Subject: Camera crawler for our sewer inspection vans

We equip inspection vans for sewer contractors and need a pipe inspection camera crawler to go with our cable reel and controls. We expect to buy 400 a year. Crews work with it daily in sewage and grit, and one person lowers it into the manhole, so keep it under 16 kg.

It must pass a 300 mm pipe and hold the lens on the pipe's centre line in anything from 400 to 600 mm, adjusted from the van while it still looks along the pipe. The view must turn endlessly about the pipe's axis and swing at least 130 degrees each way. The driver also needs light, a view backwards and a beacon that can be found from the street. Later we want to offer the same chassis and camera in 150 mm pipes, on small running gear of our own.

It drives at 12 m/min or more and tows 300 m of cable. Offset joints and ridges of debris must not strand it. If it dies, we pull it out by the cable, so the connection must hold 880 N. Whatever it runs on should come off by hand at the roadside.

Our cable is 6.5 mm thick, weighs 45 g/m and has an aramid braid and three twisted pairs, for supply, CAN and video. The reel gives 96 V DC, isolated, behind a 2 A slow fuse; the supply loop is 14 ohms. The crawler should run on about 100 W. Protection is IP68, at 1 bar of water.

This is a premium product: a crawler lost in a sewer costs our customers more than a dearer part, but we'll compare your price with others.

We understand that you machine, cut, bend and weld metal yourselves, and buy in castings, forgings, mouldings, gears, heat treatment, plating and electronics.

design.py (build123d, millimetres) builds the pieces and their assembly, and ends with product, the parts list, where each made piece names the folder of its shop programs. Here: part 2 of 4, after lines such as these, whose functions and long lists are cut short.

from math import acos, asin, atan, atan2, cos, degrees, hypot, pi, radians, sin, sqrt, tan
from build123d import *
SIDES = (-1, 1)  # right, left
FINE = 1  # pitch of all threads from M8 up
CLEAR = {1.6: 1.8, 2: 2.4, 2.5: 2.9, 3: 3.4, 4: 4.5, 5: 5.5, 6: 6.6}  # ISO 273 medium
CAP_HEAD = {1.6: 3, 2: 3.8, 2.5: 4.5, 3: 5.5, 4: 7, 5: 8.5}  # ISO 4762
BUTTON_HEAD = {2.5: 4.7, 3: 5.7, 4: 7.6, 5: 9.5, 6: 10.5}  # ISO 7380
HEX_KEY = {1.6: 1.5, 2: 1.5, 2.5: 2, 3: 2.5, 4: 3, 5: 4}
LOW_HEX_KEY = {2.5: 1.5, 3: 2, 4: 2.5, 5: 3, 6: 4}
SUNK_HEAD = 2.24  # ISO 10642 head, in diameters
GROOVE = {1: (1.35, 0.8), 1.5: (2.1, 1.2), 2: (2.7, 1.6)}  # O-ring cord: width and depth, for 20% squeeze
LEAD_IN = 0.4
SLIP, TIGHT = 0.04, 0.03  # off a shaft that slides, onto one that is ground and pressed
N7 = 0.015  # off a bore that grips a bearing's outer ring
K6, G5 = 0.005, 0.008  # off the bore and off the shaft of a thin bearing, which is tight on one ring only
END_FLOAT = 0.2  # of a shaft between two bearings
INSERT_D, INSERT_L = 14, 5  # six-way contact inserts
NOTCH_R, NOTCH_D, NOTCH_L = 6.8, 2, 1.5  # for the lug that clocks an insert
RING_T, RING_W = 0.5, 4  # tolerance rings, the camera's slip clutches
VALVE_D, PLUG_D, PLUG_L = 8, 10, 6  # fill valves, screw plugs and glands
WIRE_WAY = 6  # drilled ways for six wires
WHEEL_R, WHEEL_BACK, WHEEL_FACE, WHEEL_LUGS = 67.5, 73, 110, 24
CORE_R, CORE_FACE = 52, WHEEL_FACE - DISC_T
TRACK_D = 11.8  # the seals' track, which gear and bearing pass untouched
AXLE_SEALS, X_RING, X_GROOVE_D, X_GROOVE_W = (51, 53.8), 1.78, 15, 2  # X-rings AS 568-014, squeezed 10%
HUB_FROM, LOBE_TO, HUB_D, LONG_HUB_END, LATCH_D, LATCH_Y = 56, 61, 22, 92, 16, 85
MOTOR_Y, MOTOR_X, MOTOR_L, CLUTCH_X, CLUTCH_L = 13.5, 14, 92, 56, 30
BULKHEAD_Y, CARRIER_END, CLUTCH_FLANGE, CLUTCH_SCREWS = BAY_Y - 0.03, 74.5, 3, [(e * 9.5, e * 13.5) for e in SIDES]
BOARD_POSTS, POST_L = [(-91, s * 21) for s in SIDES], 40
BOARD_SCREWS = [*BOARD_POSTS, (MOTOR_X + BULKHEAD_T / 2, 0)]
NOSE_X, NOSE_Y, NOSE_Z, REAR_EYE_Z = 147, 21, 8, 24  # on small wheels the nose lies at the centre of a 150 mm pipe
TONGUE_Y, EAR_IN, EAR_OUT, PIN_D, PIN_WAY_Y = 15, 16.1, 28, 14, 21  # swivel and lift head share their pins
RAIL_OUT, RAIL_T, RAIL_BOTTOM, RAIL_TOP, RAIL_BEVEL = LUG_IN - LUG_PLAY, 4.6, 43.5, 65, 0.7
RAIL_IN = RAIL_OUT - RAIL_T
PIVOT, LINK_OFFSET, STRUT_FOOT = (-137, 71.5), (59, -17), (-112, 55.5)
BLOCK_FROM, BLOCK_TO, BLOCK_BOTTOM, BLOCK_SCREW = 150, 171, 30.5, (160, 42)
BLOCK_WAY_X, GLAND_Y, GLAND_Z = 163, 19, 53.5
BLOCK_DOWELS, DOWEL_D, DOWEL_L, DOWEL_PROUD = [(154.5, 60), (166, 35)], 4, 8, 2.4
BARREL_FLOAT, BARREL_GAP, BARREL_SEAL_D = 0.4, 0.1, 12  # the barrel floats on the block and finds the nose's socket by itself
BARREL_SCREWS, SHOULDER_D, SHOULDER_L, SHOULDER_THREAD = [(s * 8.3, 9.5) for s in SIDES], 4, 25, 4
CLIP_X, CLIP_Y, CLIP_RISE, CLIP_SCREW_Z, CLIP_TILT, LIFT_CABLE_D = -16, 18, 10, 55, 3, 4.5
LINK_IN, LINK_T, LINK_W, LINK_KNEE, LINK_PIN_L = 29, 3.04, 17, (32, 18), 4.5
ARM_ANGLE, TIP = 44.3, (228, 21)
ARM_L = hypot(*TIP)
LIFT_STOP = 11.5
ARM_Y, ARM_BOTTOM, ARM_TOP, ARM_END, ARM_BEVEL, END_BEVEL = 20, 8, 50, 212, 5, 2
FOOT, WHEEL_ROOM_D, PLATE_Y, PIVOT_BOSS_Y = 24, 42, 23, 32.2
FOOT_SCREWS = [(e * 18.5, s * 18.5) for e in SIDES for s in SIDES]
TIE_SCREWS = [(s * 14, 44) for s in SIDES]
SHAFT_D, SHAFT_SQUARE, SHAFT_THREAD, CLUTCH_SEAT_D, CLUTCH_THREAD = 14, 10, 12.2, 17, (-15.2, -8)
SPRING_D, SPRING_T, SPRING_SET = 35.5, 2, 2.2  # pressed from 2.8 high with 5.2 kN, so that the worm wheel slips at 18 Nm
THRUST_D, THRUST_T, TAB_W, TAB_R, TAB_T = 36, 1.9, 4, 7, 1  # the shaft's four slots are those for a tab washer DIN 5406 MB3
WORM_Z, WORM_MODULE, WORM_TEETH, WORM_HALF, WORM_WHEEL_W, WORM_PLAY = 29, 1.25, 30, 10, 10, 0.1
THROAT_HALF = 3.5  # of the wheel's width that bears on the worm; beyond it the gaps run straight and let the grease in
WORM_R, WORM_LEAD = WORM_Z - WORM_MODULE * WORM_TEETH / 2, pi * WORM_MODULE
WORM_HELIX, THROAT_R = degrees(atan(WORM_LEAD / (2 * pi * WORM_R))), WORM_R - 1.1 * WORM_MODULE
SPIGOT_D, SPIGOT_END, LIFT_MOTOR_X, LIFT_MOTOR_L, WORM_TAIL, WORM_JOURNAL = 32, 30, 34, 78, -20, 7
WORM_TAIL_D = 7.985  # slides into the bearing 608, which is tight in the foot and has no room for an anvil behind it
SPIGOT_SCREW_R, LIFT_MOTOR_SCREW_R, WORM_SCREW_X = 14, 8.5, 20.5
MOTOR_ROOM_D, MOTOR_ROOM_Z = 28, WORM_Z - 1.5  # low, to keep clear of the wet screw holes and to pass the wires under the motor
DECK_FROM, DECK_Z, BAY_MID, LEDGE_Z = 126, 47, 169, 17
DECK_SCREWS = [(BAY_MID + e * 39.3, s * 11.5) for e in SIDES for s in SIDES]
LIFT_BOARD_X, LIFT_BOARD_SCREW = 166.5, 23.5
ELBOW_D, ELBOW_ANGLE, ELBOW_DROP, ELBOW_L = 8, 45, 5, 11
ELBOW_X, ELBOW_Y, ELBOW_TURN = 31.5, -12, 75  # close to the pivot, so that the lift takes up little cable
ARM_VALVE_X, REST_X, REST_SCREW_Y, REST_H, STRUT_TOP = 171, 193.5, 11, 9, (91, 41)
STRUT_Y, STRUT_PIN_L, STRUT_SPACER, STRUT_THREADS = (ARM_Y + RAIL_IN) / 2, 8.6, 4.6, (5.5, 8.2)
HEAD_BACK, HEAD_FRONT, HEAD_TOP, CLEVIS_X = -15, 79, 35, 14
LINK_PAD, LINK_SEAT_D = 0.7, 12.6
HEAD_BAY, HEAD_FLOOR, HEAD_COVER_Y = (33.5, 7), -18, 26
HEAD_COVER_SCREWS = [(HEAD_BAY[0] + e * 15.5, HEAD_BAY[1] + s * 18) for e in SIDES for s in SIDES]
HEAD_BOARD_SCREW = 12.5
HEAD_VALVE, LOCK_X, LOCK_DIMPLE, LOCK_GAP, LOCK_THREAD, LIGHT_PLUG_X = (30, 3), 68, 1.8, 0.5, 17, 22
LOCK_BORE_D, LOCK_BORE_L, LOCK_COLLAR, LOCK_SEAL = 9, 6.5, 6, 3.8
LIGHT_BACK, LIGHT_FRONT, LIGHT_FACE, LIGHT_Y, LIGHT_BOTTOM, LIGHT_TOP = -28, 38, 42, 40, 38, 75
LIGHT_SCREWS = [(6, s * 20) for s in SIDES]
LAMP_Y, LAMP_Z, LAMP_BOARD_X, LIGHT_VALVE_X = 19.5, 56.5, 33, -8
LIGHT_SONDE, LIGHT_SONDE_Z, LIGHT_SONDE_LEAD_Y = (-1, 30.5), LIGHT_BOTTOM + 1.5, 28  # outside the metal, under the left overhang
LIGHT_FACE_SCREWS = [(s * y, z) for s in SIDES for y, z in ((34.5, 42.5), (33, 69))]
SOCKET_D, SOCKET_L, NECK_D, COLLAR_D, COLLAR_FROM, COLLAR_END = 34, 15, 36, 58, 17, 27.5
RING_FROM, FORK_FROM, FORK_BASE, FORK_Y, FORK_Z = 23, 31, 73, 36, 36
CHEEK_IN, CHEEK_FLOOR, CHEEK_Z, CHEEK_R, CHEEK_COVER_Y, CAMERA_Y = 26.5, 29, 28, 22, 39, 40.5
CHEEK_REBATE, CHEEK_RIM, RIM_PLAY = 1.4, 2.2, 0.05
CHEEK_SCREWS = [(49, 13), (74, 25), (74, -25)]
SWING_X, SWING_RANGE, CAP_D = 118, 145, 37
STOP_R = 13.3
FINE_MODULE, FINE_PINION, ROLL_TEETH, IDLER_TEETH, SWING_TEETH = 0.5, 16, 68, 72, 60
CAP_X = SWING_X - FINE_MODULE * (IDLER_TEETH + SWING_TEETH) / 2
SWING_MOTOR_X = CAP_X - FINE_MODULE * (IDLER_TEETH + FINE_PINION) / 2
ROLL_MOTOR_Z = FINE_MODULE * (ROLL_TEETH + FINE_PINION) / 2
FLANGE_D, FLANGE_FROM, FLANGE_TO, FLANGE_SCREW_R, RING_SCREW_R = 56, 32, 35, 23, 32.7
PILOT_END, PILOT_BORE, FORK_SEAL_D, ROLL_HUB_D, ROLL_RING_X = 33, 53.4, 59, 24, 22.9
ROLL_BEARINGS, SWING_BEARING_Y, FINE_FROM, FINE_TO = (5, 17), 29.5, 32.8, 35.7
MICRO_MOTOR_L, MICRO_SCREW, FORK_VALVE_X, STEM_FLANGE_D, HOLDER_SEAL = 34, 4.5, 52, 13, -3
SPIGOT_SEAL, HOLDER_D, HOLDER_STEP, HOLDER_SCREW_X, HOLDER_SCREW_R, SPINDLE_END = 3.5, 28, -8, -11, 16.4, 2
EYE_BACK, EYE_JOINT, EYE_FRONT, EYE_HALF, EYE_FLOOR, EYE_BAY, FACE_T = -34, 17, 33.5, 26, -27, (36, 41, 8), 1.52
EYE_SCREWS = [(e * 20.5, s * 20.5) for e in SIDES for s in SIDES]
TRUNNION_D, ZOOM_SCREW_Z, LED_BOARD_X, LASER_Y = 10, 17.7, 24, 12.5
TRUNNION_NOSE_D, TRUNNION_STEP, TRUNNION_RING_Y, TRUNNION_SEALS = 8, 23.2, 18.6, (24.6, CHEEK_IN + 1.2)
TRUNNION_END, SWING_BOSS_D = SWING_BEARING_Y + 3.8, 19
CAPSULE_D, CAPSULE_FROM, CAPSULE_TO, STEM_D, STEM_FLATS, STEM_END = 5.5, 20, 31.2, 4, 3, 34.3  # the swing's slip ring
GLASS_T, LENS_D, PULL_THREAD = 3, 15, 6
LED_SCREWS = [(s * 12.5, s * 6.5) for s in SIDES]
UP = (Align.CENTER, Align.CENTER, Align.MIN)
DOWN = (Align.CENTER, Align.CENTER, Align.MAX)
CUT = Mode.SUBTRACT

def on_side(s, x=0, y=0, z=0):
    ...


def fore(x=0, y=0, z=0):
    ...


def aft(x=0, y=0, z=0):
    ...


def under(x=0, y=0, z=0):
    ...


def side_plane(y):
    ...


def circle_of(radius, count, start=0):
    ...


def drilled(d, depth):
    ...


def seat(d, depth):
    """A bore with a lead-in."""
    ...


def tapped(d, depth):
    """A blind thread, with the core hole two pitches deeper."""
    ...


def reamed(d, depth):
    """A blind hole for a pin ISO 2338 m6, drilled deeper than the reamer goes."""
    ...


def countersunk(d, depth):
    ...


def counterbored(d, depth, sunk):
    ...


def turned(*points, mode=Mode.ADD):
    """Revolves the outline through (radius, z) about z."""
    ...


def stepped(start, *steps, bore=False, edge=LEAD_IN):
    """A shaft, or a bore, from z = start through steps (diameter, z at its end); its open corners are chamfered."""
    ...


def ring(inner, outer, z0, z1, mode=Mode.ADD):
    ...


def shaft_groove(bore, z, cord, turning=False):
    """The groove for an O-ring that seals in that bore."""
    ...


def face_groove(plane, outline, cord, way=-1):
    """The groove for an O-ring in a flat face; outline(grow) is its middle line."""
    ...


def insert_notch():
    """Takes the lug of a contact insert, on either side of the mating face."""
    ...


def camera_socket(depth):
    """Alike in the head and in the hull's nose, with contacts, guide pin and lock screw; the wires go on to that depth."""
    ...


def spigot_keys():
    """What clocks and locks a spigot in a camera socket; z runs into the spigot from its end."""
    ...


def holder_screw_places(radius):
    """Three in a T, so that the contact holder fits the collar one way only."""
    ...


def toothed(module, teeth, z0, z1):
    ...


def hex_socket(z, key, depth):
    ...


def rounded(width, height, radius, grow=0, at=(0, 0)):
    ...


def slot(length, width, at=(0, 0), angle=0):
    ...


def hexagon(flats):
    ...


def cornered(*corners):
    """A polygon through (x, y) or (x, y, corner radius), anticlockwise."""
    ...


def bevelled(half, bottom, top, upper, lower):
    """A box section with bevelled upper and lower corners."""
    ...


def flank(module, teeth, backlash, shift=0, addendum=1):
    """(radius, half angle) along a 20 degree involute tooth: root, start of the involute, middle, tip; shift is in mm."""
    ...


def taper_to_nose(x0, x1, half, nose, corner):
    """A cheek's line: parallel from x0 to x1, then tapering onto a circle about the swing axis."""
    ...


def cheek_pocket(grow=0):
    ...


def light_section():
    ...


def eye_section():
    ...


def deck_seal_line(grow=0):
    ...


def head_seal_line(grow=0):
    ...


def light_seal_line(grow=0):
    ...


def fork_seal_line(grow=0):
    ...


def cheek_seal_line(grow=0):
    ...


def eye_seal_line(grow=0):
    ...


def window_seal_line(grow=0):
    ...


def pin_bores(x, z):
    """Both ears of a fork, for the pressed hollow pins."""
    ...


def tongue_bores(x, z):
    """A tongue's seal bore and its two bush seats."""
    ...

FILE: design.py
def make_front_block():
    with BuildPart() as block:
        right = [(12, NOSE_Z - 12, 11), (12, BLOCK_BOTTOM, 7), (RAIL_IN, BLOCK_BOTTOM), (RAIL_IN, RAIL_TOP)]
        extrude(Plane.YZ.offset(BLOCK_FROM) * cornered(*right, *[(-c[0], *c[1:]) for c in reversed(right)]), BLOCK_TO - BLOCK_FROM)
        chamfer(block.edges().filter_by(Axis.Y).group_by(Axis.Z)[-1].sort_by(Axis.X)[-1], 1)
        with Locations(*[on_side(s, BLOCK_SCREW[0], RAIL_IN, BLOCK_SCREW[1]) for s in SIDES]):
            tapped(6, 9)
        with Locations(*[on_side(s, x, RAIL_IN, z) for s in SIDES for x, z in BLOCK_DOWELS]):
            reamed(DOWEL_D, DOWEL_L - DOWEL_PROUD)
        # Crossing bores lead the wires from the barrel to the gland; plugs close them.
        for y, bottom in ((0, NOSE_Z - 6), (GLAND_Y, GLAND_Z - 7)):
            with Locations((BLOCK_WAY_X, y, RAIL_TOP)):
                drilled(13, 1)
                drilled(PLUG_D, PLUG_L + 2.5)
                drilled(PLUG_D - FINE, RAIL_TOP - bottom)
            with Locations((BLOCK_WAY_X, y, bottom)):
                Cone(0, (PLUG_D - FINE) / 2, 2.7, align=DOWN, mode=CUT)  # the drill's point
        for mouth, depth in ((on_side(1, BLOCK_WAY_X, RAIL_IN, GLAND_Z), RAIL_IN), (aft(BLOCK_FROM, GLAND_Y, GLAND_Z), BLOCK_WAY_X - BLOCK_FROM)):
            with Locations(mouth):
                drilled(PLUG_D, PLUG_L + 1.6)
                drilled(PLUG_D - FINE, 2 * PLUG_L)
                drilled(7.5, depth)
        with Locations(aft(BLOCK_FROM, 0, NOSE_Z)):
            drilled(7.5, BLOCK_WAY_X - BLOCK_FROM)
        with Locations(*[aft(BLOCK_FROM, y, NOSE_Z + z) for y, z in BARREL_SCREWS]):
            drilled(SHOULDER_D + 2 * BARREL_FLOAT, BLOCK_TO - BLOCK_FROM)
    return block.part


def make_plug_barrel():
    """It has the camera's spigot."""
    start, end, (width, depth) = NOSE_X - SOCKET_L, BLOCK_FROM - BARREL_GAP, GROOVE[2]
    with BuildPart() as barrel:
        stepped(start, (SOCKET_D - SLIP, end))
        ring(BARREL_SEAL_D, BARREL_SEAL_D + 2 * width, BLOCK_FROM - depth, end, CUT)
        shaft_groove(SOCKET_D, NOSE_X - SPIGOT_SEAL, 1.5)
        stepped(start, (INSERT_D, start + INSERT_L), (9, end), bore=True)
        with Locations((0, 0, start)):
            spigot_keys()
        with Locations(*[(x, y, end) for x, y in BARREL_SCREWS]):
            drilled(SHOULDER_D + 0.1, end - BLOCK_TO + SHOULDER_L)
        with Locations(*[(x, y, BLOCK_TO - SHOULDER_L) for x, y in BARREL_SCREWS]):
            tapped(3, SHOULDER_THREAD + 1)
    return barrel.part


def link_outline():
    (x, z), half = LINK_KNEE, LINK_W / 2
    return cornered((-3.5, -11.8, 8), (x + 1.5, z - half, 10), (ARM_L + 7, -7.6, 6.8), (ARM_L + 7.6, 6.4, 6.8), (x - 1.5, z + half + 0.5, 15), (-11.8, 3.1, 8))


def make_link():
    with BuildPart() as link:
        extrude(link_outline(), LINK_T)
        with Locations((0, 0, LINK_T), (ARM_L, 0, LINK_T)):
            drilled(8, LINK_T)
    return link.part


def strut_pin(thread_length, head):
    """Its shoulder clamps the spacer, whose wide foot takes the strut's bending moment."""
    with BuildPart() as pin:
        stepped(-thread_length, (4, STRUT_SPACER), (6 - SLIP, STRUT_PIN_L + 0.5))
        with Locations((0, 0, STRUT_PIN_L)):
            Cylinder(5, head, align=UP)
        fillet(pin.edges().sort_by(Axis.Z)[-1], head - 0.6)
        with Locations((0, 0, STRUT_PIN_L + head - 0.7)):
            Box(12, 1.3, 1, align=UP, mode=CUT)
    return pin.part


def make_strut_pin():
    return strut_pin(STRUT_THREADS[0], 3)


def make_strut_bolt():
    """Passes through the rail into a cap nut."""
    return strut_pin(STRUT_THREADS[1], 1.2)


def make_strut_spacer():
    with BuildPart() as spacer:
        turned((2.05, 0), (7, 0), (7, 1.5), (4.5, STRUT_SPACER), (2.05, STRUT_SPACER))
    return spacer.part


# ================================================================ arm
def foot_outline(top):
    return cornered((-FOOT, -FOOT, 6), (FOOT, -FOOT, 6), (FOOT, top), (-FOOT, top))


def make_arm_foot():
    with BuildPart() as foot:
        extrude(Plane.XZ * foot_outline(ARM_TOP), ARM_Y, both=True)
        chamfer(foot.edges().filter_by(Axis.X).group_by(Axis.Z)[-1], ARM_BEVEL)
        with Locations(fore(FOOT, 0, WORM_Z)):
            Cylinder((SPIGOT_D - SLIP) / 2, SPIGOT_END - FOOT, align=UP)
        chamfer(foot.edges().sort_by(Axis.X)[-1], LEAD_IN)
        with Locations(*[on_side(s, 0, ARM_Y) for s in SIDES]):
            seat(WHEEL_ROOM_D, ARM_Y)
        with Locations(fore(SPIGOT_END, 0, WORM_Z)):
            seat(24 - N7, SPIGOT_END - WORM_TAIL - WORM_JOURNAL)  # bearing 6901
            drilled(22 - N7, SPIGOT_END - WORM_TAIL)  # bearing 608, which takes the thrust of the lift's weight
            drilled(18, SPIGOT_END - WORM_TAIL + 1)
        with Locations(*[fore(SPIGOT_END, y, WORM_Z + z) for y, z in circle_of(SPIGOT_SCREW_R, 4)]):
            tapped(2, 4.8)
        with Locations(*[on_side(s, x, ARM_Y, z) for s in SIDES for x, z in FOOT_SCREWS]):
            tapped(3, 6)
        with Locations(*[aft(-FOOT, y, z) for y, z in TIE_SCREWS]):
            counterbored(4, 2 * FOOT, 7)
    return foot.part


def make_foot_plate():
    with BuildPart() as plate:
        extrude(Plane.XY.offset(ARM_Y) * foot_outline(WORM_Z), PLATE_Y - ARM_Y)
        chamfer(plate.edges().group_by(Axis.Z)[-1].sort_by(Axis.Y)[-1], 2.5)
        stepped(ARM_Y - 4.5, (WHEEL_ROOM_D - SLIP, ARM_Y + 1))
        turned((0, PLATE_Y), (15.5, PLATE_Y), (11, PIVOT_BOSS_Y), (0, PIVOT_BOSS_Y))
        shaft_groove(WHEEL_ROOM_D, ARM_Y - 2, 1.5)
        stepped(ARM_Y - 4.5, (SHAFT_D + 0.1, PIVOT_BOSS_Y - 8), (SHAFT_D + 2, PIVOT_BOSS_Y), bore=True)
        with Locations(*[(x, z, PLATE_Y) for x, z in FOOT_SCREWS]):
            countersunk(3, PLATE_Y - ARM_Y)
    return plate.part


def make_pivot_shaft():
    end, face = RAIL_OUT - 0.2, WORM_WHEEL_W / 2
    with BuildPart() as shaft:
        stepped(-end, (SHAFT_D - SLIP, CLUTCH_THREAD[0]), (CLUTCH_SEAT_D, face), (32, face + 5), (SHAFT_D - SLIP, end))
        for s in SIDES:
            shaft_groove(SHAFT_D + 0.1, s * ARM_Y, 1)
        with Locations(*[(0, 0, s * (RAIL_IN + 5)) for s in SIDES]), PolarLocations(SHAFT_SQUARE / 2 + 2, 4):
            Box(4, SHAFT_D, 10, mode=CUT)  # squares hold it in the rails
        for angle in range(0, 360, 90):
            extrude(Rot(0, 0, angle) * fore(TAB_R) * slot(16, TAB_W, (0, -face - 6), 90), 2, mode=CUT)
        with Locations(Pos(0, 0, end), under(0, 0, -end)):
            tapped(6, SHAFT_THREAD)
    return shaft.part


def make_thrust_washer():
    """Its four tabs hold it on the shaft, so the worm wheel slips on it and never turns spring or nut."""
    with BuildPart() as washer:
        ring(CLUTCH_SEAT_D + 0.3, THRUST_D, 0, THRUST_T)
        with PolarLocations(TAB_R + 0.15, 4):
            Box(3, TAB_W - 0.15, THRUST_T, align=(Align.MIN, Align.CENTER, Align.MIN))
    return washer.part


def hob_rise(z):
    """How much less deep the hob, which is plunged like the worm, cuts so far from the wheel's middle."""
    r = WORM_R + 1.25 * WORM_MODULE
    return r - sqrt(r * r - z * z)


def worm_wheel_blank():
    with BuildPart() as blank:
        Cylinder(WORM_MODULE * (WORM_TEETH / 2 + 1.3), WORM_WHEEL_W)
        stepped(-WORM_WHEEL_W / 2, (CLUTCH_SEAT_D + 0.03, WORM_WHEEL_W / 2), bore=True)
    return blank.part


def worm_wheel_gap(z):
    """The section of one gap, so far from the wheel's middle."""
    lean = z * tan(radians(WORM_HELIX)) / (WORM_MODULE * WORM_TEETH / 2)
    root, _, middle, tip = flank(WORM_MODULE, WORM_TEETH, WORM_PLAY, hob_rise(min(abs(z), THROAT_HALF)), 1.2)
    rise, fall = ([(r * cos(lean + start + way * a), r * sin(lean + start + way * a), z) for r, a in (root, middle, tip)]
                  for start, way in ((0, 1), (2 * pi / WORM_TEETH, -1)))
    crest = (*circle_of(tip[0] + 1, 1, 180 / WORM_TEETH)[0], z)
    return Wire([*[Edge.make_three_point_arc(*side) for side in (rise, fall)],
                 *[Edge.make_line(a, b) for a, b in ((rise[0], fall[0]), (rise[2], crest), (crest, fall[2]))]])


def make_worm_wheel():
    """Throated: its teeth curve round the worm, and bear on it along a line."""
    throat = Solid.make_loft([worm_wheel_gap(k * THROAT_HALF / 2) for k in range(-2, 3)])
    ends = [Solid.make_loft([worm_wheel_gap(s * z) for z in (THROAT_HALF, WORM_WHEEL_W / 2 + 0.2)]) for s in SIDES]
    with BuildPart() as wheel:
        add(worm_wheel_blank())
        Torus(WORM_Z, THROAT_R, mode=CUT)
        with PolarLocations(0, WORM_TEETH):
            add(throat.fuse(*ends), mode=CUT)
    return wheel.part


def worm_gap(r):
    """Width of the worm's groove at that radius."""
    return WORM_LEAD / 2 + WORM_PLAY / 2 + 2 * (r - WORM_R) * tan(radians(20))


def worm_blank():
    with BuildPart() as blank:
        stepped(WORM_TAIL, (WORM_TAIL_D, WORM_TAIL + WORM_JOURNAL), (12.5, -WORM_HALF), (2 * (WORM_R + WORM_MODULE), WORM_HALF),
                (15.5, FOOT - END_FLOAT / 2), (12, SPIGOT_END))
        with Locations((0, 0, SPIGOT_END)):
            seat(6, 13)
        with Locations(fore(8, 0, WORM_SCREW_X)):
            drilled(4, 8)
    return blank.part


def make_worm():
    root, tip, start = WORM_R - 1.25 * WORM_MODULE, WORM_R + WORM_MODULE + 0.2, -3 * WORM_LEAD
    section = cornered(*[(r, start + way * worm_gap(r) / 2) for r, way in ((root, -1), (tip, -1), (tip, 1), (root, 1))])
    turn = Solid.sweep((Plane.XZ * section).face(), Edge.make_helix(WORM_LEAD, WORM_LEAD, WORM_R, (0, 0, start)), is_frenet=True)
    with BuildPart() as worm:
        add(worm_blank())
        for k in range(6):
            add(Pos(0, 0, k * WORM_LEAD) * turn, mode=CUT)
    return worm.part


def make_motor_plate():
    with BuildPart() as plate:
        stepped(SPIGOT_END, (SPIGOT_D - SLIP, LIFT_MOTOR_X), edge=0.3)
        stepped(SPIGOT_END, (17, SPIGOT_END + 0.5), (10, LIFT_MOTOR_X), bore=True, edge=0)
        with Locations(*[(x, y, LIFT_MOTOR_X) for x, y in circle_of(SPIGOT_SCREW_R, 4)]):
            drilled(2.2, 4)
        with Locations((*circle_of(SPIGOT_D / 2 - 1, 1, -45)[0], LIFT_MOTOR_X)):
            drilled(ELBOW_D - FINE, 4)  # passes the wires from the gland
        with Locations(*[under(x, y, SPIGOT_END) for x, y in circle_of(LIFT_MOTOR_SCREW_R, 4)]):
            counterbored(2, 4, 2.5)
    return plate.part


def arm_tongue():
    """Round about the head's pivot, with a heel that lies flat on the head's clevis at the upper stop."""
    r = TIP[1] - ARM_BOTTOM
    at_stop = Pos(*TIP) * Rot(0, 0, -ARM_ANGLE - LIFT_STOP)
    heel = [tuple((at_stop * Pos(x, z)).position)[:2] for x, z in ((CLEVIS_X, -16), (CLEVIS_X, -9), (r - 0.2, 1))]
    with BuildSketch() as sketch:
        add(cornered((ARM_END - 1, ARM_BOTTOM), (ARM_END + 5, ARM_BOTTOM, 9.6), (*heel[0], 2), *heel[1:], TIP,
                     (TIP[0], TIP[1] + r), (ARM_END - 1, TIP[1] + r)))
        with Locations(TIP):
            Circle(r)
    return sketch.sketch


def make_arm():
    with BuildPart() as arm:
        extrude(Plane.YZ.offset(FOOT) * bevelled(ARM_Y, ARM_BOTTOM, ARM_TOP, ARM_BEVEL, 2), ARM_END - FOOT)
        with Locations(*[(ARM_END, s * ARM_Y, ARM_BOTTOM) for s in SIDES]):
            Box(sqrt(2) * END_BEVEL, sqrt(2) * END_BEVEL, ARM_TOP, rotation=(0, 0, 45), align=UP, mode=CUT)
        extrude(Plane.XZ * arm_tongue(), TONGUE_Y, both=True)
        tongue_bores(*TIP)
        with Locations((DECK_FROM, 0, DECK_Z)):
            Box(100, 50, 10, align=(Align.MIN, Align.CENTER, Align.MIN), mode=CUT)
        deck = Plane.XY.offset(DECK_Z)
        extrude(deck * deck_seal_line(-2.2), LEDGE_Z - DECK_Z, mode=CUT)  # bay for the lift's board
        extrude(deck * rounded(38, 25, 6.5, at=(LIFT_BOARD_X, 0)), LEDGE_Z - 3 - DECK_Z, mode=CUT)
        face_groove(deck, deck_seal_line, 1.5)
        with Locations(aft(FOOT, 0, WORM_Z)):  # takes the foot's spigot
            drilled(SPIGOT_D + 2 * GROOVE[1.5][1], GROOVE[1.5][0])
            drilled(SPIGOT_D, 14)
        with Locations(aft(FOOT, 0, MOTOR_ROOM_Z)):
            drilled(MOTOR_ROOM_D, 114)
        with Locations(fore(TIP[0] + 13, 0, TIP[1])):
            drilled(WIRE_WAY, 39)
        with Locations(*[aft(FOOT, y, z) for y, z in TIE_SCREWS]):
            tapped(4, 10.5)
        with Locations(*[(x, y, DECK_Z) for x, y in DECK_SCREWS]):
            tapped(2.5, 5.7)
        with Locations(*[(LIFT_BOARD_X + e * LIFT_BOARD_SCREW, 0, LEDGE_Z) for e in SIDES]):
            tapped(2.5, 5.2)
        with Locations(*[under(REST_X, s * REST_SCREW_Y, ARM_BOTTOM) for s in SIDES]):
            tapped(3, 5.5)
        with Locations(under(ELBOW_X, ELBOW_Y, ARM_BOTTOM)):
            drilled(ELBOW_D, 5)
            drilled(ELBOW_D - FINE, 14)
        with Locations(under(ARM_VALVE_X, 0, ARM_BOTTOM)):
            drilled(12.5, GROOVE[1.5][1])
            drilled(PLUG_D, 8)
        with Locations(on_side(-1, STRUT_TOP[0], ARM_Y, STRUT_TOP[1])):
            tapped(4, 6.6)
    return arm.part


def make_arm_cover():
    with BuildPart() as cover:
        half = ARM_Y - ARM_BEVEL + 2.5
        extrude(Plane.YZ.offset(DECK_FROM + 0.2) * bevelled(half, DECK_Z, ARM_TOP, 2.5, 0), ARM_END - DECK_FROM - 0.2)
        with Locations(*[(x, y, ARM_TOP) for x, y in DECK_SCREWS]):
            countersunk(2.5, ARM_TOP - DECK_Z)
    return cover.part


def make_arm_rest():
    """A pad beside the fill valve. It is no stop: the lowered head comes down on the front block."""
    with BuildPart() as rest:
        extrude(rounded(23, 2 * ARM_Y - 4, 2), REST_H)
        chamfer(rest.edges().group_by(Axis.Z)[-1], 1)
        with Locations(*[(0, s * REST_SCREW_Y, REST_H) for s in SIDES]):
            counterbored(3, REST_H, 1.5)
    return rest.part


def make_valve_boss():
    with BuildPart() as boss:
        stepped(-6, (PLUG_D, 0), (18, 8))
        ring(8.6, 11, -2, 0, CUT)  # thread relief
        stepped(-6, (4, 0.4), (VALVE_D - FINE, 2), (VALVE_D, 8), bore=True, edge=0)
    return boss.part


# ================================================================ head and light
def head_cover_outline(grow=0):
    return rounded(39, 44, 4.5, grow, HEAD_BAY)


def make_head():
    with BuildPart() as head:
        profile = cornered((HEAD_BACK, -6, 12), (4, -18, 14), (47, -18, 9), (53, -23, 5), (HEAD_FRONT, -23, 3),
                           (HEAD_FRONT, HEAD_TOP, 3), (HEAD_BACK, HEAD_TOP, 3))
        extrude(Plane.XZ * profile, EAR_OUT, both=True)
        chamfer(head.faces().filter_by(Axis.Y).edges(), 1.5)
        extrude(Plane.YZ * bevelled(EAR_OUT + 1, -30, HEAD_TOP + 1, 6, 0), 100, both=True, mode=Mode.INTERSECT)
        extrude(Plane.YZ.offset(CLEVIS_X) * rounded(2 * EAR_IN, 56, 7), -30, mode=CUT)  # clevis for the arm
        pad = cornered((46, -15.5), (54, -20.5), (74, -20.5), (74, -14), (68, -7.5), (56, -7.5))
        for s in SIDES:  # pads round the links' bushes
            extrude(side_plane(s * EAR_OUT) * pad, -s * LINK_PAD, taper=45)
        with Locations(*[on_side(s, LINK_OFFSET[0], EAR_OUT + LINK_PAD, LINK_OFFSET[1]) for s in SIDES]):
            drilled(LINK_SEAT_D, LINK_PAD)
        pin_bores(0, 0)
        for grow, depth, taper in ((0, 2, 0), (1, 1, 45)):  # finger grip, with its bevelled edge
            extrude(side_plane(-EAR_OUT) * rounded(21, 31, 5, grow, (61, 10.5)), -depth, taper=taper, mode=CUT)
        extrude(side_plane(LINK_IN) * head_cover_outline(), LINK_IN - HEAD_COVER_Y, mode=CUT)
        extrude(side_plane(EAR_OUT) * head_seal_line(-1.7), EAR_OUT - HEAD_FLOOR, mode=CUT)
        extrude(side_plane(HEAD_FLOOR) * slot(28, 17, HEAD_BAY), 3, mode=CUT)
        face_groove(side_plane(HEAD_COVER_Y), head_seal_line, 1, 1)
        with Locations(*[on_side(1, x, HEAD_COVER_Y, z) for x, z in HEAD_COVER_SCREWS],
                       *[on_side(1, HEAD_BAY[0], HEAD_FLOOR, HEAD_BAY[1] + e * HEAD_BOARD_SCREW) for e in SIDES]):
            tapped(2.5, 5.2)
        with Locations(*[on_side(s, LINK_OFFSET[0], EAR_OUT, LINK_OFFSET[1]) for s in SIDES]):
            tapped(5, 10.2)
        with Locations(on_side(-1, HEAD_VALVE[0], EAR_OUT, HEAD_VALVE[1])):
            drilled(15, 1.5)
            drilled(VALVE_D, 10)
        with Locations(fore(HEAD_FRONT)):
            camera_socket(34)
        with Locations((LIGHT_PLUG_X, 0, HEAD_TOP)):  # socket for the light
            drilled(INSERT_D + 4.5, GROOVE[1.5][1])
            drilled(INSERT_D, INSERT_L)
            drilled(10, 18)
            with Locations(under()):
                insert_notch()
        with Locations(*[(x, y, HEAD_TOP) for x, y in LIGHT_SCREWS]):
            tapped(4, 10.5)
        with Locations(aft(HEAD_BACK, PIN_WAY_Y)):
            drilled(WIRE_WAY, 37)
    return head.part


def make_head_cover():
    with BuildPart() as cover:
        extrude(side_plane(HEAD_COVER_Y) * head_cover_outline(-0.15), -2.28)
        with Locations(*[on_side(1, x, HEAD_COVER_Y + 2.28, z) for x, z in HEAD_COVER_SCREWS]):
            countersunk(2.5, 3)
    return cover.part


def make_lock_screw():
    """Its dog point enters the camera's spigot and clamps it; its collar seals in a bore, however deep it comes to stand."""
    with BuildPart() as screw:
        stepped(SOCKET_D / 2 - LOCK_DIMPLE - LOCK_GAP - HEAD_TOP, (4, -LOCK_THREAD), (6, -LOCK_COLLAR), (LOCK_BORE_D - 0.15, 0), (18, 3))
        ring(4.6, 7, -LOCK_COLLAR - 2, -LOCK_COLLAR, CUT)  # thread relief
        shaft_groove(LOCK_BORE_D, -LOCK_SEAL, 1.5)
        with Locations((0, 0, 1.5)):
            Box(20, 2.1, 2, align=UP, mode=CUT)
    return screw.part


def light_sonde_outline(grow=0):
    return rounded(22, 12, 3, grow, LIGHT_SONDE)

def make_light_housing():
    with BuildPart() as housing:
        left = [(LIGHT_FRONT + 10, LIGHT_Y), (LIGHT_BACK + 12, LIGHT_Y, 8), (LIGHT_BACK, LIGHT_Y - 13, 8)]
        plan = cornered(*left, *[(c[0], -c[1], *c[2:]) for c in reversed(left)])
        extrude(Plane.XY.offset(LIGHT_BOTTOM) * plan, LIGHT_TOP - LIGHT_BOTTOM)
        fillet(housing.edges().group_by(Axis.Z)[-1].sort_by(Axis.X)[:-1], 6)
        extrude(Plane.YZ.offset(LIGHT_FRONT) * light_section(), -80, mode=Mode.INTERSECT)
        extrude(Plane.XY.offset(HEAD_TOP) * rounded(50, 48, 4, at=(LIGHT_FRONT - 25, 0)), LIGHT_BOTTOM - HEAD_TOP)
        front = Plane.YZ.offset(LIGHT_FRONT)
        extrude(front * light_seal_line(-1.7), LAMP_BOARD_X - LIGHT_FRONT, mode=CUT)
        extrude(front * rounded(29, 26, 7.5, at=(0, LAMP_Z)), LIGHT_BACK + 8 - LIGHT_FRONT, mode=CUT)
        face_groove(front, light_seal_line, 1)
        for s in SIDES:  # finger grips
            extrude(side_plane(s * LIGHT_Y) * rounded(8, 15, 2.5, at=(LIGHT_FRONT - 5, LAMP_Z)), s * 0.8, mode=CUT)
        with Locations(*[fore(LIGHT_FRONT, y, z) for y, z in LIGHT_FACE_SCREWS], *[fore(LAMP_BOARD_X, s * LAMP_Y, LAMP_Z) for s in SIDES]):
            tapped(2.5, 5.2)
        with Locations(*[(x, y, LIGHT_TOP) for x, y in LIGHT_SCREWS]):
            counterbored(4, LIGHT_TOP - HEAD_TOP, 4.2)
        with Locations(under(LIGHT_PLUG_X, 0, HEAD_TOP)):
            seat(INSERT_D, INSERT_L)
            insert_notch()
            drilled(10, 12)
        extrude(Plane.XY.offset(LIGHT_SONDE_Z) * light_sonde_outline(0.1), LIGHT_BOTTOM - LIGHT_SONDE_Z, mode=CUT)
        with Locations(under(LIGHT_VALVE_X, LIGHT_SONDE_LEAD_Y, LIGHT_SONDE_Z)):  # the sonde's wires go on through the valve's bore
            drilled(4, LAMP_Z - 2 - LIGHT_SONDE_Z)
        with Locations(aft(LIGHT_BACK, 0, LAMP_Z)):  # rear camera behind its window
            drilled(18, 2)
            drilled(12, 8)
        with Locations(on_side(1, LIGHT_VALVE_X, LIGHT_Y, LAMP_Z - 2)):
            drilled(15, 3)
            tapped(VALVE_D, 10)
            drilled(4, 27)
    return housing.part


def make_light_front():
    with BuildPart() as front:
        extrude(Plane.YZ.offset(LIGHT_FRONT) * light_section(), LIGHT_FACE - LIGHT_FRONT)
        chamfer(front.faces().sort_by(Axis.X)[-1].edges(), 1)
        with Locations(*[fore(LIGHT_FACE, s * LAMP_Y, LAMP_Z) for s in SIDES]):  # the water presses the windows onto their shoulders
            drilled(25, 2)
            drilled(21, 4)
        with Locations(*[fore(LIGHT_FACE, y, z) for y, z in LIGHT_FACE_SCREWS]):
            countersunk(2.5, 4)
    return front.part


# ================================================================ camera
def make_camera_collar():
    with BuildPart() as collar:
        stepped(-SOCKET_L, (SOCKET_D - SLIP, 0), (NECK_D, 12), (NECK_D + 6, COLLAR_FROM), (COLLAR_D, RING_FROM - 0.4), (NECK_D - 0.2, COLLAR_END))
        shaft_groove(SOCKET_D, -SPIGOT_SEAL, 1.5)
        shaft_groove(NECK_D, RING_FROM + 2.2, 1.5, turning=True)
        stepped(-SOCKET_L, (HOLDER_D, HOLDER_STEP), (26 - K6, ROLL_BEARINGS[1] + 5), (ROLL_HUB_D, COLLAR_END), bore=True)  # bearings 6803
        with Locations(under(0, 0, HOLDER_STEP)):
            seat(26 - K6, 1)
        with Locations(*[under(x, y, COLLAR_FROM) for x, y in circle_of(25, 4, 45)]):
            drilled(3, 3)  # for a pin spanner
        with Locations(*holder_screw_places(HOLDER_SCREW_R)):
            countersunk(2.5, 4)
            Cone(SUNK_HEAD * 2.5 / 2, SUNK_HEAD * 2.5 / 2 + 1, 1, align=UP, mode=CUT)
        with Locations(on_side(1, 0, SOCKET_D / 2, LOCK_X - HEAD_FRONT)):
            drilled(4.2, LOCK_DIMPLE)
    return collar.part


def make_contact_holder():
    """Backs the rotation bearings, and holds the contacts and the slip ring's stem; it draws straight out with both."""
    with BuildPart() as holder:
        stepped(-SOCKET_L, (HOLDER_D - SLIP, HOLDER_STEP - 0.2), (25.9, ROLL_BEARINGS[0]), edge=0.2)
        shaft_groove(26, HOLDER_SEAL, 1)
        stepped(-SOCKET_L, (INSERT_D, INSERT_L - SOCKET_L), (STEM_FLANGE_D, 1), (24.4, ROLL_BEARINGS[0]), bore=True, edge=0)
        with Locations((0, 0, -SOCKET_L)):
            spigot_keys()
        with Locations(*holder_screw_places(HOLDER_D / 2)):
            tapped(2.5, 4.3)
    return holder.part


def make_bearing_spacer():
    with BuildPart() as spacer:
        stepped(ROLL_BEARINGS[0] + 5, (25.9, ROLL_BEARINGS[1]), edge=0.2)
        stepped(ROLL_BEARINGS[0] + 5, (23, ROLL_BEARINGS[1]), bore=True, edge=0)
    return spacer.part


def make_roll_gear():
    with BuildPart() as gear:
        toothed(FINE_MODULE, ROLL_TEETH, COLLAR_END, COLLAR_END + 4)
        stepped(ROLL_RING_X - 0.7, (ROLL_HUB_D - SLIP, COLLAR_END + 1), edge=0.2)
        ring(ROLL_HUB_D - 2 * RING_T, ROLL_HUB_D, ROLL_RING_X, ROLL_RING_X + RING_W, CUT)
        stepped(ROLL_RING_X - 0.7, (19.6, COLLAR_END + 4), bore=True, edge=0)
    return gear.part


def micro_motor_holes(wall):
    drilled(4, wall)
    with Locations(*[(s * MICRO_SCREW, 0) for s in SIDES]):
        counterbored(1.6, wall, 1.7)


def make_spindle():
    with BuildPart() as spindle:
        stepped(SPINDLE_END, (17 - G5, ROLL_BEARINGS[1] + 5), (19, FLANGE_FROM), (FLANGE_D - SLIP, FLANGE_TO))
        ring(PILOT_BORE - 0.2, FLANGE_D, FLANGE_FROM, PILOT_END + 0.1, CUT)  # room for the back ring's pilot
        ring(16.2, 18, ROLL_BEARINGS[0] - 1.1, ROLL_BEARINGS[0], CUT)  # DIN 471 size 17
        stepped(SPINDLE_END, (12.5, 22), (8.5, FLANGE_TO), bore=True)
        with Locations((0, 0, SPINDLE_END)):
            Box(20, 3.2, 2.4, mode=CUT)  # drives the slip ring by its lugs
        with Locations(*[under(x, y, FLANGE_FROM) for x, y in circle_of(FLANGE_SCREW_R, 4, 45)]):
            countersunk(3, 3)
        with Locations(under(0, ROLL_MOTOR_Z, FLANGE_FROM)):
            micro_motor_holes(3)
    return spindle.part


def make_back_ring():
    with BuildPart() as back:
        pilot = (FLANGE_D - SLIP) / 2
        turned((0, RING_FROM), (31, RING_FROM), (FORK_Z, RING_FROM + 3), (FORK_Z, FORK_FROM), (pilot, FORK_FROM), (pilot, PILOT_END - 0.3),
               (pilot - 0.3, PILOT_END), (0, PILOT_END))
        stepped(RING_FROM, (NECK_D, COLLAR_END - 0.3), (PILOT_BORE, PILOT_END), bore=True)
        with Locations(*[under(x, y, RING_FROM) for x, y in circle_of(RING_SCREW_R, 4, 45)]):
            counterbored(2.5, FORK_FROM - RING_FROM, 5)
    return back.part


def make_camera_fork():
    with BuildPart() as fork:
        with BuildSketch(Plane.YZ.offset(FORK_FROM)):
            with BuildLine():
                for s in SIDES:
                    ThreePointArc((-FORK_Y, s * CHEEK_Z), (0, s * FORK_Z), (FORK_Y, s * CHEEK_Z))
                    Line((s * FORK_Y, -CHEEK_Z), (s * FORK_Y, CHEEK_Z))
            make_face()
        extrude(amount=FORK_BASE - FORK_FROM)
        for s in SIDES:
            outside = side_plane(s * FORK_Y)
            extrude(outside * taper_to_nose(FORK_BASE, 78, CHEEK_Z, CHEEK_R, 0), s * (FORK_Y - CHEEK_IN))
            extrude(outside * cheek_pocket(), s * (FORK_Y - CHEEK_FLOOR), mode=CUT)
            extrude(outside * cheek_seal_line(GROOVE[1][1] / 2), s * CHEEK_REBATE, mode=CUT)
            extrude(outside * cheek_seal_line(GROOVE[1][1] / 2 + 0.3), s * 0.3, taper=45, mode=CUT)  # leads the seal in
        with Locations(*[on_side(s, SWING_X, CHEEK_FLOOR) for s in SIDES]):
            Cylinder(SWING_BOSS_D / 2, SWING_BEARING_Y + 3 - CHEEK_FLOOR, align=UP)
        with Locations(*[on_side(s, CAP_X, CHEEK_FLOOR) for s in SIDES]):  # posts for the idler and the board
            Cylinder(4 - SLIP, FORK_Y - CHEEK_FLOOR, align=UP)
        with Locations(on_side(-1, CAP_X, CHEEK_FLOOR)):
            Cylinder(6, FINE_FROM - 0.1 - CHEEK_FLOOR, align=UP)
        with Locations(*[on_side(s, SWING_X, SWING_BEARING_Y + 3) for s in SIDES]):
            seat(15 - K6, 3)  # bearing 6700
            drilled(13, 3.2)
            with Locations((0, 0, -3.2)):
                seat(TRUNNION_D + 0.1, 3)
        with BuildSketch(Plane.YZ.offset(FORK_FROM)):  # room for both motors
            SlotOverall(55, 22, rotation=90)
            RectangleRounded(2 * CHEEK_FLOOR - 6, 26, 6.5)
        extrude(amount=FORK_BASE - 2.5 - FORK_FROM, mode=CUT)
        extrude(side_plane(CHEEK_FLOOR) * rounded(15, 22, 4, at=(SWING_MOTOR_X - 0.5, 0)), 9, mode=CUT)  # leads to the board
        with Locations(aft(FORK_FROM)):
            drilled(FLANGE_D, FLANGE_TO - FORK_FROM)
        face_groove(Plane.YZ.offset(FORK_FROM), fork_seal_line, 1, 1)
        with Locations(*[aft(FLANGE_TO, y, z) for y, z in circle_of(FLANGE_SCREW_R, 4, 45)]):
            tapped(3, 6.3)
        with Locations(*[on_side(s, CAP_X, FORK_Y) for s in SIDES]):
            drilled(5.6, GROOVE[1][1])  # its O-ring shuts the way along the cap's screw
            tapped(3, 6.3)
        with Locations(*[aft(FORK_FROM, y, z) for y, z in circle_of(RING_SCREW_R, 4, 45)]):
            tapped(2.5, 6)
        with Locations(*[on_side(s, x, FORK_Y, -s * z) for s in SIDES for x, z in CHEEK_SCREWS]):
            tapped(2, 4.8)
        with Locations(on_side(-1, SWING_MOTOR_X, CHEEK_FLOOR) * Rot(0, 0, 90)):
            micro_motor_holes(3)
        with Locations(on_side(1, SWING_X + STOP_R, CHEEK_FLOOR)):
            drilled(3, CHEEK_FLOOR - CHEEK_IN)
        with Locations(under(FORK_VALVE_X, 0, -FORK_Z)):
            drilled(15, 3)
            drilled(VALVE_D, 11)
    return fork.part


def make_cheek_cover():
    """Its nose has no screw, so it seals sideways, by a ring that is stretched round its rim and enters the cheek with it."""
    with BuildPart() as cover:
        extrude(Plane.XY.offset(FORK_Y) * taper_to_nose(43, 78, CHEEK_Z, CHEEK_R, 0), CHEEK_COVER_Y - FORK_Y)
        chamfer(cover.edges().group_by(Axis.Z)[-1], 2.2)
        extrude(Plane.XY.offset(CHEEK_COVER_Y) * taper_to_nose(105, 112, 17.5, 17, 5), CAMERA_Y - CHEEK_COVER_Y)
        chamfer(cover.edges().group_by(Axis.Z)[-1], 0.8)
        extrude(Plane.XY.offset(FORK_Y) * (cheek_pocket(-RIM_PLAY) - cheek_pocket(-1.4)), CHEEK_RIM, dir=(0, 0, -1))
        extrude(Plane.XY.offset(FORK_Y) * slot(19, 12, (SWING_X - 1, 0)), 2.8, mode=CUT)  # room for the wires
        with Locations((CAP_X, 0, CHEEK_COVER_Y)):
            drilled(CAP_D + 0.2, 1)
            drilled(CLEAR[3], 3)
        with Locations(*[(x, z, CHEEK_COVER_Y) for x, z in CHEEK_SCREWS]):
            counterbored(2, 3, 2)
    return cover.part


def make_cheek_cap():
    with BuildPart() as cap:
        stepped(CHEEK_COVER_Y - 1, (CAP_D, CAMERA_Y))
        with Locations((0, 0, CAMERA_Y)):
            countersunk(3, 3)
        with Locations(*[(0, s * 14.5, CAMERA_Y) for s in SIDES]):
            drilled(3, 3)
    return cap.part


def make_swing_idler():
    with BuildPart() as gear:
        toothed(FINE_MODULE, IDLER_TEETH, FINE_FROM, FINE_TO)
        stepped(FINE_FROM, (8, FINE_TO), bore=True, edge=0.3)
    return gear.part


def trunnion(end):
    """Slides through its bearing up to a shoulder in the camera block, where a tolerance ring grips its nose."""
    with BuildPart() as pin:
        stepped(EYE_BAY[0] / 2 - 0.5, (TRUNNION_NOSE_D - SLIP, TRUNNION_STEP), (TRUNNION_D - G5, SWING_BEARING_Y + 3.05), (11.5, end), edge=0.2)
        ring(TRUNNION_NOSE_D - 2 * RING_T, TRUNNION_NOSE_D, TRUNNION_RING_Y, TRUNNION_RING_Y + RING_W, CUT)
        for y in TRUNNION_SEALS:
            shaft_groove(TRUNNION_D + 0.1, y, 1)
    return pin.part


def make_swing_gear():
    with BuildPart() as gear:
        add(trunnion(FINE_FROM))
        toothed(FINE_MODULE, SWING_TEETH, FINE_FROM, FINE_TO)
        with Locations((0, 0, FINE_TO)):
            tapped(4, PULL_THREAD)  # to draw it out
    return gear.part


def make_hollow_trunnion():
    with BuildPart() as pin:
        add(trunnion(TRUNNION_END))
        stepped(EYE_BAY[0] / 2 - 0.5, (4.5, CAPSULE_FROM), (CAPSULE_D, TRUNNION_END), bore=True, edge=0.8)
    return pin.part


def make_stem_holder():
    """Pushed onto the left bearing's boss; its slot holds the stem of the swing's slip ring still, by its flats."""
    rim = SWING_BEARING_Y + 0.7
    with BuildPart() as holder:
        stepped(rim, (SWING_BOSS_D + 1.8, STEM_END), edge=0)
        chamfer(holder.edges().sort_by(Axis.Z)[-1], 0.8)
        with Locations(under(0, 0, rim)):
            seat(SWING_BOSS_D - 0.1, SWING_BEARING_Y + 3 - rim)
            drilled(15, TRUNNION_END + 0.2 - rim)
        extrude(Plane.XY.offset(STEM_END) * slot(11, STEM_FLATS + 0.1), -1, mode=CUT)
    return holder.part


def make_camera_block():
    with BuildPart() as block:
        extrude(Plane.YZ.offset(EYE_BACK) * eye_section(), EYE_JOINT - EYE_BACK)
        profile = cornered((EYE_BACK, -EYE_HALF, 12), (EYE_JOINT, -EYE_HALF), (EYE_JOINT, EYE_HALF), (EYE_BACK, EYE_HALF, 12))
        extrude(Plane.XZ * profile, EYE_HALF, both=True, mode=Mode.INTERSECT)
        front = Plane.YZ.offset(EYE_JOINT)
        extrude(front * rounded(*EYE_BAY), EYE_FLOOR - EYE_JOINT, mode=CUT)
        face_groove(front, eye_seal_line, 1)
        with Locations(*[on_side(s, 0, EYE_HALF) for s in SIDES]):
            seat(TRUNNION_D + 0.1, EYE_HALF - TRUNNION_STEP)
        with Locations(*[on_side(s, 0, TRUNNION_STEP) for s in SIDES]):
            seat(TRUNNION_NOSE_D, 6)
        with BuildSketch(side_plane(EYE_HALF)):  # the stop screw meets its ends 2 degrees past the range
            SlotArc(Edge.make_circle(STOP_R, start_angle=-SWING_RANGE - 1, end_angle=SWING_RANGE + 1), 3.5)
        extrude(amount=2.4, mode=CUT)
        with Locations(*[fore(EYE_JOINT, y, z) for y, z in EYE_SCREWS]):
            tapped(2.5, 8)
        with Locations(*[fore(EYE_FLOOR, 0, s * ZOOM_SCREW_Z) for s in SIDES]):
            tapped(2, 3.7)
    return block.part


def make_camera_bezel():
    with BuildPart() as bezel:
        front = Plane.YZ.offset(EYE_FRONT)
        extrude(front * eye_section(), EYE_JOINT - EYE_FRONT)
        extrude(front * rounded(*EYE_BAY, -0.9), EYE_JOINT - EYE_FRONT, mode=CUT)
        extrude(front.offset(-GLASS_T - 3) * rounded(*EYE_BAY), EYE_JOINT - EYE_FRONT, mode=CUT)
        extrude(front * window_seal_line(GROOVE[1.5][0] / 2), -GLASS_T, mode=CUT)  # the glass lies on the land inside its O-ring
        face_groove(front.offset(-GLASS_T), window_seal_line, 1.5)
        with Locations(*[fore(EYE_FRONT, y, z) for y, z in EYE_SCREWS]):
            drilled(CLEAR[2.5], EYE_FRONT - EYE_JOINT)
    return bezel.part


def make_face_plate():
    with BuildPart() as plate:
        extrude(eye_section(), FACE_T)
        extrude(rounded(*EYE_BAY), FACE_T, mode=CUT)
        with Locations(*[(y, z, FACE_T) for y, z in EYE_SCREWS]):
            drilled(CLEAR[2.5], FACE_T)
    return plate.part


# ================================================================ bare boards
def bare_board(outline, thickness, *holes):
    with BuildPart() as board:
        extrude(outline, thickness)
        for d, places in holes:
            with Locations(*[(x, y, thickness) for x, y in places]):
                drilled(d, thickness)
    return board.part


def make_main_board():
    outline = cornered((-96, -26, 2), (26, -26, 2), (26, 26, 2), (-96, 26, 2), (-96, 16, 2), (-80, 16, 2), (-80, -16, 2), (-96, -16, 2))
    return bare_board(outline, 1.6, (3.2, BOARD_SCREWS))


def make_lift_board():
    return bare_board(rounded(56, 24, 4), 1.6, (2.7, [(e * LIFT_BOARD_SCREW, 0) for e in SIDES]))


def make_head_board():
    return bare_board(rounded(26, 33, 8.5), 1.6, (2.7, [(0, e * HEAD_BOARD_SCREW) for e in SIDES]))


def make_light_board():
    return bare_board(slot(2 * LAMP_Y + 26, 26), 1.6, (2.7, [(s * LAMP_Y, 0) for s in SIDES]))


def make_camera_board():
    return bare_board(cornered((-12, -19.5, 1), (22.5, -17.5, 1), (22.5, 17.5, 1), (-12, 19.5, 1)), 1, (8.2, [(0, 0)]))


def make_led_board():
    return bare_board(rounded(*EYE_BAY, -0.5), 1, (15.5, [(0, 0)]), (2.2, LED_SCREWS))


# ================================================================ standard parts
def shank(d, length):
    turned((0, -length), (0.38 * d, -length), (d / 2, 0.12 * d - length), (d / 2, 0), (0, 0))


def make_cap_screw(d, length):
    with BuildPart() as screw:
        shank(d, length)
        Cylinder(CAP_HEAD[d] / 2, d, align=UP)
        chamfer(screw.edges().sort_by(Axis.Z)[-1], d / 10)
        hex_socket(d, HEX_KEY[d], 0.55 * d)
    return screw.part


def make_sunk_screw(d, length):
    with BuildPart() as screw:
        shank(d, length)
        Cone(d / 2, SUNK_HEAD * d / 2, (SUNK_HEAD - 1) * d / 2, align=DOWN)
        hex_socket(0, LOW_HEX_KEY[d], 0.44 * d)
    return screw.part


def make_button_screw(d, length):
    r, height = BUTTON_HEAD[d] / 2, 0.55 * d
    with BuildPart() as screw:
        shank(d, length)
        with BuildSketch(Plane.XZ):
            with BuildLine():
                Polyline((0.48 * r, height), (0, height), (0, 0), (r, 0), (r, 0.15 * height))
                RadiusArc((0.48 * r, height), (r, 0.15 * height), r)
            make_face()
        revolve(axis=Axis.Z)
        hex_socket(height, LOW_HEX_KEY[d], 0.33 * d)
    return screw.part


def make_set_screw(d, length):
    with BuildPart() as screw:
        shank(d, length)
        hex_socket(0, d / 2, min(d, length) / 2)
    return screw.part


def make_washer(inner, outer, thickness):
    with BuildPart() as washer:
        ring(inner, outer, 0, thickness)
    return washer.part


def make_round(d, length, edge=0.2):
    with BuildPart() as pin:
        stepped(0, (d, length), edge=edge)
    return pin.part


def make_disc_spring():
    with BuildPart() as spring:
        inner, outer, land = 18.3 / 2, SPRING_D / 2, 0.75
        turned((inner, SPRING_SET - SPRING_T), (outer - land, 0), (outer, 0), (outer, SPRING_T), (inner + land, SPRING_SET), (inner, SPRING_SET))
    return spring.part


def make_lock_nut():
    with BuildPart() as nut:
        turned((CLUTCH_SEAT_D / 2, 0), (12, 0), (14, 1.2), (14, 5), (CLUTCH_SEAT_D / 2, 5))
        with PolarLocations(14, 4):
            Box(4, TAB_W, 12, mode=CUT)
    return nut.part


def make_tab_washer():
    """DIN 5406 MB3; one of its eleven tabs is bent into a slot of the nut."""
    spread = cornered((11, 0), (12.3, 0), (16, 1.7), (15.6, 2.6), (12.1, TAB_T), (11, TAB_T))
    bent = cornered((11, 0), (13.2, 0, 1.1), (13.2, 4.5), (12.2, 4.5), (12.2, TAB_T), (11, TAB_T))
    with BuildPart() as washer:
        ring(CLUTCH_SEAT_D + 0.1, 24, 0, TAB_T)
        with Locations((TAB_R + 0.1, 0)):
            Box(3, TAB_W - 0.2, TAB_T, align=(Align.MIN, Align.CENTER, Align.MIN))
        for k in range(11):
            extrude(Plane.XZ.rotated((0, 0, 360 * k / 11)) * (spread if k else bent), TAB_W / 2 - 0.1, both=True)
    return washer.part


def make_cap_nut(d, flats, height):
    with BuildPart() as nut:
        Cylinder(flats / 2 - 0.1, height, align=UP)
        fillet(nut.edges().sort_by(Axis.Z)[-1], 0.6 * d)
        extrude(hexagon(flats), height / 2)
        Cylinder(d / 2, d + 0.2, align=UP, mode=CUT)
    return nut.part


def make_shoulder_screw(d, thread_length, shoulder, length, head):
    with BuildPart() as screw:
        shank(d, thread_length)
        stepped(0, (shoulder - SLIP, length), (head, length + 2.5), edge=0.2)
        hex_socket(length + 2.5, LOW_HEX_KEY[d], 2)
    return screw.part


def make_standoff():
    with BuildPart() as post:
        extrude(hexagon(5.5), POST_L)
        shank(3, 6)
        with Locations((0, 0, POST_L)):
            drilled(3, 7)
    return post.part


def make_key(width, length):
    with BuildPart() as key:
        extrude(Plane.YZ.offset(-0.6 * width) * slot(length, width, angle=90), width)
    return key.part


def make_circlip(inner, outer, gap):
    with BuildPart() as clip:
        ring(inner, outer, 0, 1)
        Box(outer, gap, 3, align=(Align.MIN, Align.CENTER, Align.CENTER), mode=CUT)
    return clip.part


def make_lugged_circlip():
    """DIN 471 size 17."""
    with BuildPart() as clip:
        with Locations(*circle_of(10.1, 1, 17), *circle_of(10.1, 1, -17)):
            Cylinder(1.8, 1, align=UP)
        add(make_circlip(16.2, 20, 2))
        with Locations(*circle_of(10.1, 1, 17), *circle_of(10.1, 1, -17)):
            Cylinder(0.85, 3, mode=CUT)
    return clip.part


def make_tolerance_ring(bore):  # its waves are drawn as a plain band
    with BuildPart() as band:
        ring(bore - 2 * RING_T - TIGHT, bore + TIGHT, 0, RING_W)
        Box(bore, 0.6, 3 * RING_W, align=(Align.MIN, Align.CENTER, Align.CENTER), mode=CUT)
    return band.part


def make_inner_ring(bore, outside, width):
    return make_washer(bore, bore + 0.32 * (outside - bore), width)


def make_outer_ring(bore, outside, width):
    """With its balls and shields."""
    with BuildPart() as outer:
        ring(outside - 0.32 * (outside - bore), outside, 0, width)
        ring(bore + 0.32 * (outside - bore) + 0.1, outside, 0.3, width - 0.3)
    return outer.part


def make_bush(bore, flange, length):
    """A flanged plain bush; the flange stands on z = 0."""
    with BuildPart() as bush:
        ring(bore, bore + 2, 1 - length, 0)
        ring(bore, flange, 0, 1)
    return bush.part


def make_o_ring(bore, cord):
    with BuildPart() as seal:
        Torus((bore + cord) / 2, cord / 2)
    return seal.part


def make_face_seal(line, cord):
    """An O-ring as it lies in its groove, below z = 0."""
    path = Pos(0, 0, -GROOVE[cord][1] / 2) * line().face().outer_wire()
    with BuildPart() as seal:
        with BuildSketch(Plane(path @ 0, x_dir=(0, 0, 1), z_dir=path % 0)):
            Circle(cord / 2)
        sweep(path=path)
    return seal.part


def make_shaft_seal():
    """An X-ring: two of its four lips run on the shaft, and it holds pressure from either side."""
    middle, lip = (TRACK_D + X_GROOVE_D) / 4, 0.35
    with BuildPart() as seal:
        with BuildSketch(Plane.XZ):
            with Locations((middle, 0)):
                Rectangle(X_RING - 2 * lip + 0.2, X_RING - 2 * lip + 0.2)
                with GridLocations(X_RING - 2 * lip, X_RING - 2 * lip, 2, 2):
                    Circle(lip)
        revolve(axis=Axis.Z)
    return seal.part


def make_hub_cover():
    with BuildPart() as cover:
        stepped(0, (LATCH_D + 0.15, 2), edge=0.2)
        extrude(Plane.XZ * rounded(9, 5, 2, at=(0, 3.5)), 1, both=True)  # a tab for pliers or a hook
        extrude(Plane.XZ * slot(4.5, 2, (0, 3.4)), 2, both=True, mode=CUT)
    return cover.part


def make_fill_valve():
    with BuildPart() as valve:
        stepped(-5.5, (VALVE_D, 0), (14, 3))
        with Locations((0, 0, 1.8)):
            Box(16, 1.6, 2, rotation=(0, 0, -50), align=UP, mode=CUT)
    return valve.part


def make_pin_insert():
    with BuildPart() as insert:
        Cylinder((INSERT_D - SLIP) / 2, INSERT_L, align=DOWN)
        with Locations((0, -NOTCH_R)):
            Cylinder(NOTCH_D / 2 - 0.05, NOTCH_L - 0.1, align=DOWN)
        with Locations(*circle_of(3.5, 7)[:6]):
            Cylinder(0.5, 3, align=UP)
    return insert.part


def make_socket_insert():
    with BuildPart() as insert:
        Cylinder((INSERT_D - SLIP) / 2, INSERT_L, align=UP)
        with Locations((0, -NOTCH_R)):
            Cylinder(NOTCH_D / 2 - 0.05, NOTCH_L - 0.1, align=UP)
        with Locations(*circle_of(3.5, 7)[:6]):
            Cylinder(0.5, 3.5, align=UP, mode=CUT)
    return insert.part


def make_gland():
    with BuildPart() as gland:
        stepped(-PLUG_L, (PLUG_D, 0), (10.4, 5.5), (12.5, 18), edge=1)
        extrude(hexagon(13), 3.5)
        extrude(Plane.XY.offset(6.5) * hexagon(13), 6)
        Cylinder(LIFT_CABLE_D / 2, 40, mode=CUT)
    return gland.part


def make_elbow_gland():
    outlet = Pos(0, 0, ELBOW_DROP) * Rot(0, 90 - ELBOW_ANGLE, 0)
    with BuildPart() as gland:
        stepped(-4, (ELBOW_D, ELBOW_DROP), edge=0)
        extrude(hexagon(11), 2)
        with Locations(outlet):
            Sphere(4.8)
            Cylinder(4.3, ELBOW_L, align=UP)
        extrude(Plane(outlet).offset(ELBOW_L - 6) * hexagon(10), 5)
        with Locations((0, 0, ELBOW_DROP)):
            drilled(5.5, ELBOW_DROP + 4)
            Sphere(3.3, mode=CUT)
        with Locations(outlet):
            Cylinder(LIFT_CABLE_D / 2, ELBOW_L, align=UP, mode=CUT)
    return gland.part


def make_cable_clip():
    reach = RAIL_IN - CLIP_Y
    with BuildPart() as clip:
        with BuildSketch(Plane.YZ):
            with Locations((-CLIP_RISE, reach)):
                Circle(LIFT_CABLE_D / 2 + 1.2)
                Rectangle(CLIP_RISE + 3.5, 2.4, align=(Align.MIN, Align.MAX))
                Circle(LIFT_CABLE_D / 2, mode=CUT)
        extrude(amount=4.5, both=True)
        Cylinder(4, reach, align=UP)
        Cylinder(CLEAR[4] / 2, reach, align=UP, mode=CUT)
    return clip.part


def make_wheel_latch():
    """A ball lock: pressing its button lets the balls sink."""
    with BuildPart() as latch:
        stepped(LATCH_Y - 6, (LATCH_D - 0.1, LONG_HUB_END + 1), (20, CORE_FACE), (8, WHEEL_FACE - 1))
        ring(8, 11, CORE_FACE - 3, CORE_FACE, CUT)
        with Locations(*[(x, y, LATCH_Y) for x, y in circle_of(LATCH_D / 2 - 1.4, 3, 60)]):
            Sphere(2)
    return latch.part


# ================================================================ bought drives and optics
def make_motor_case(d, length, pilot, shaft, screw, places):
    """Gearhead, motor and encoder behind the mounting face at z = 0."""
    with BuildPart() as case:
        stepped(-length, (d - 1, -0.86 * length), (d - 0.2, -0.4 * length), (d, 0), pilot, edge=0.3)
        with Locations((0, 0, pilot[1])):
            drilled(shaft + 0.06, pilot[1] + 6)
        with Locations(*places):
            drilled(screw, 2.5 * screw)
    return case.part


def make_motor_shaft(d, length, flat):
    with BuildPart() as shaft:
        stepped(-6, (d, length), edge=0.2)
        with Locations((d / 2, 0, length)):
            Box(1, d, 2 * flat, mode=CUT)
    return shaft.part


def d_bore(d, z0, z1, side=1):
    """The bore for a motor shaft with its flat."""
    with BuildSketch() as sketch:
        Circle(d / 2)
        with Locations((side * d / 2, 0)):
            Rectangle(1, d, mode=CUT)
    extrude(Plane.XY.offset(z0) * sketch.sketch, z1 - z0, mode=CUT)


def make_clutch_case():
    with BuildPart() as case:
        stepped(-CLUTCH_L, (26, -1), (13 - SLIP, 3), edge=0.3)
        extrude(rounded(26.4, 34, 3), -CLUTCH_FLANGE)
        stepped(-CLUTCH_L, (16.1, -10), (6.06, 0), (9, 3), bore=True, edge=0)
        with Locations(*CLUTCH_SCREWS):
            drilled(CLEAR[3], CLUTCH_FLANGE)
    return case.part
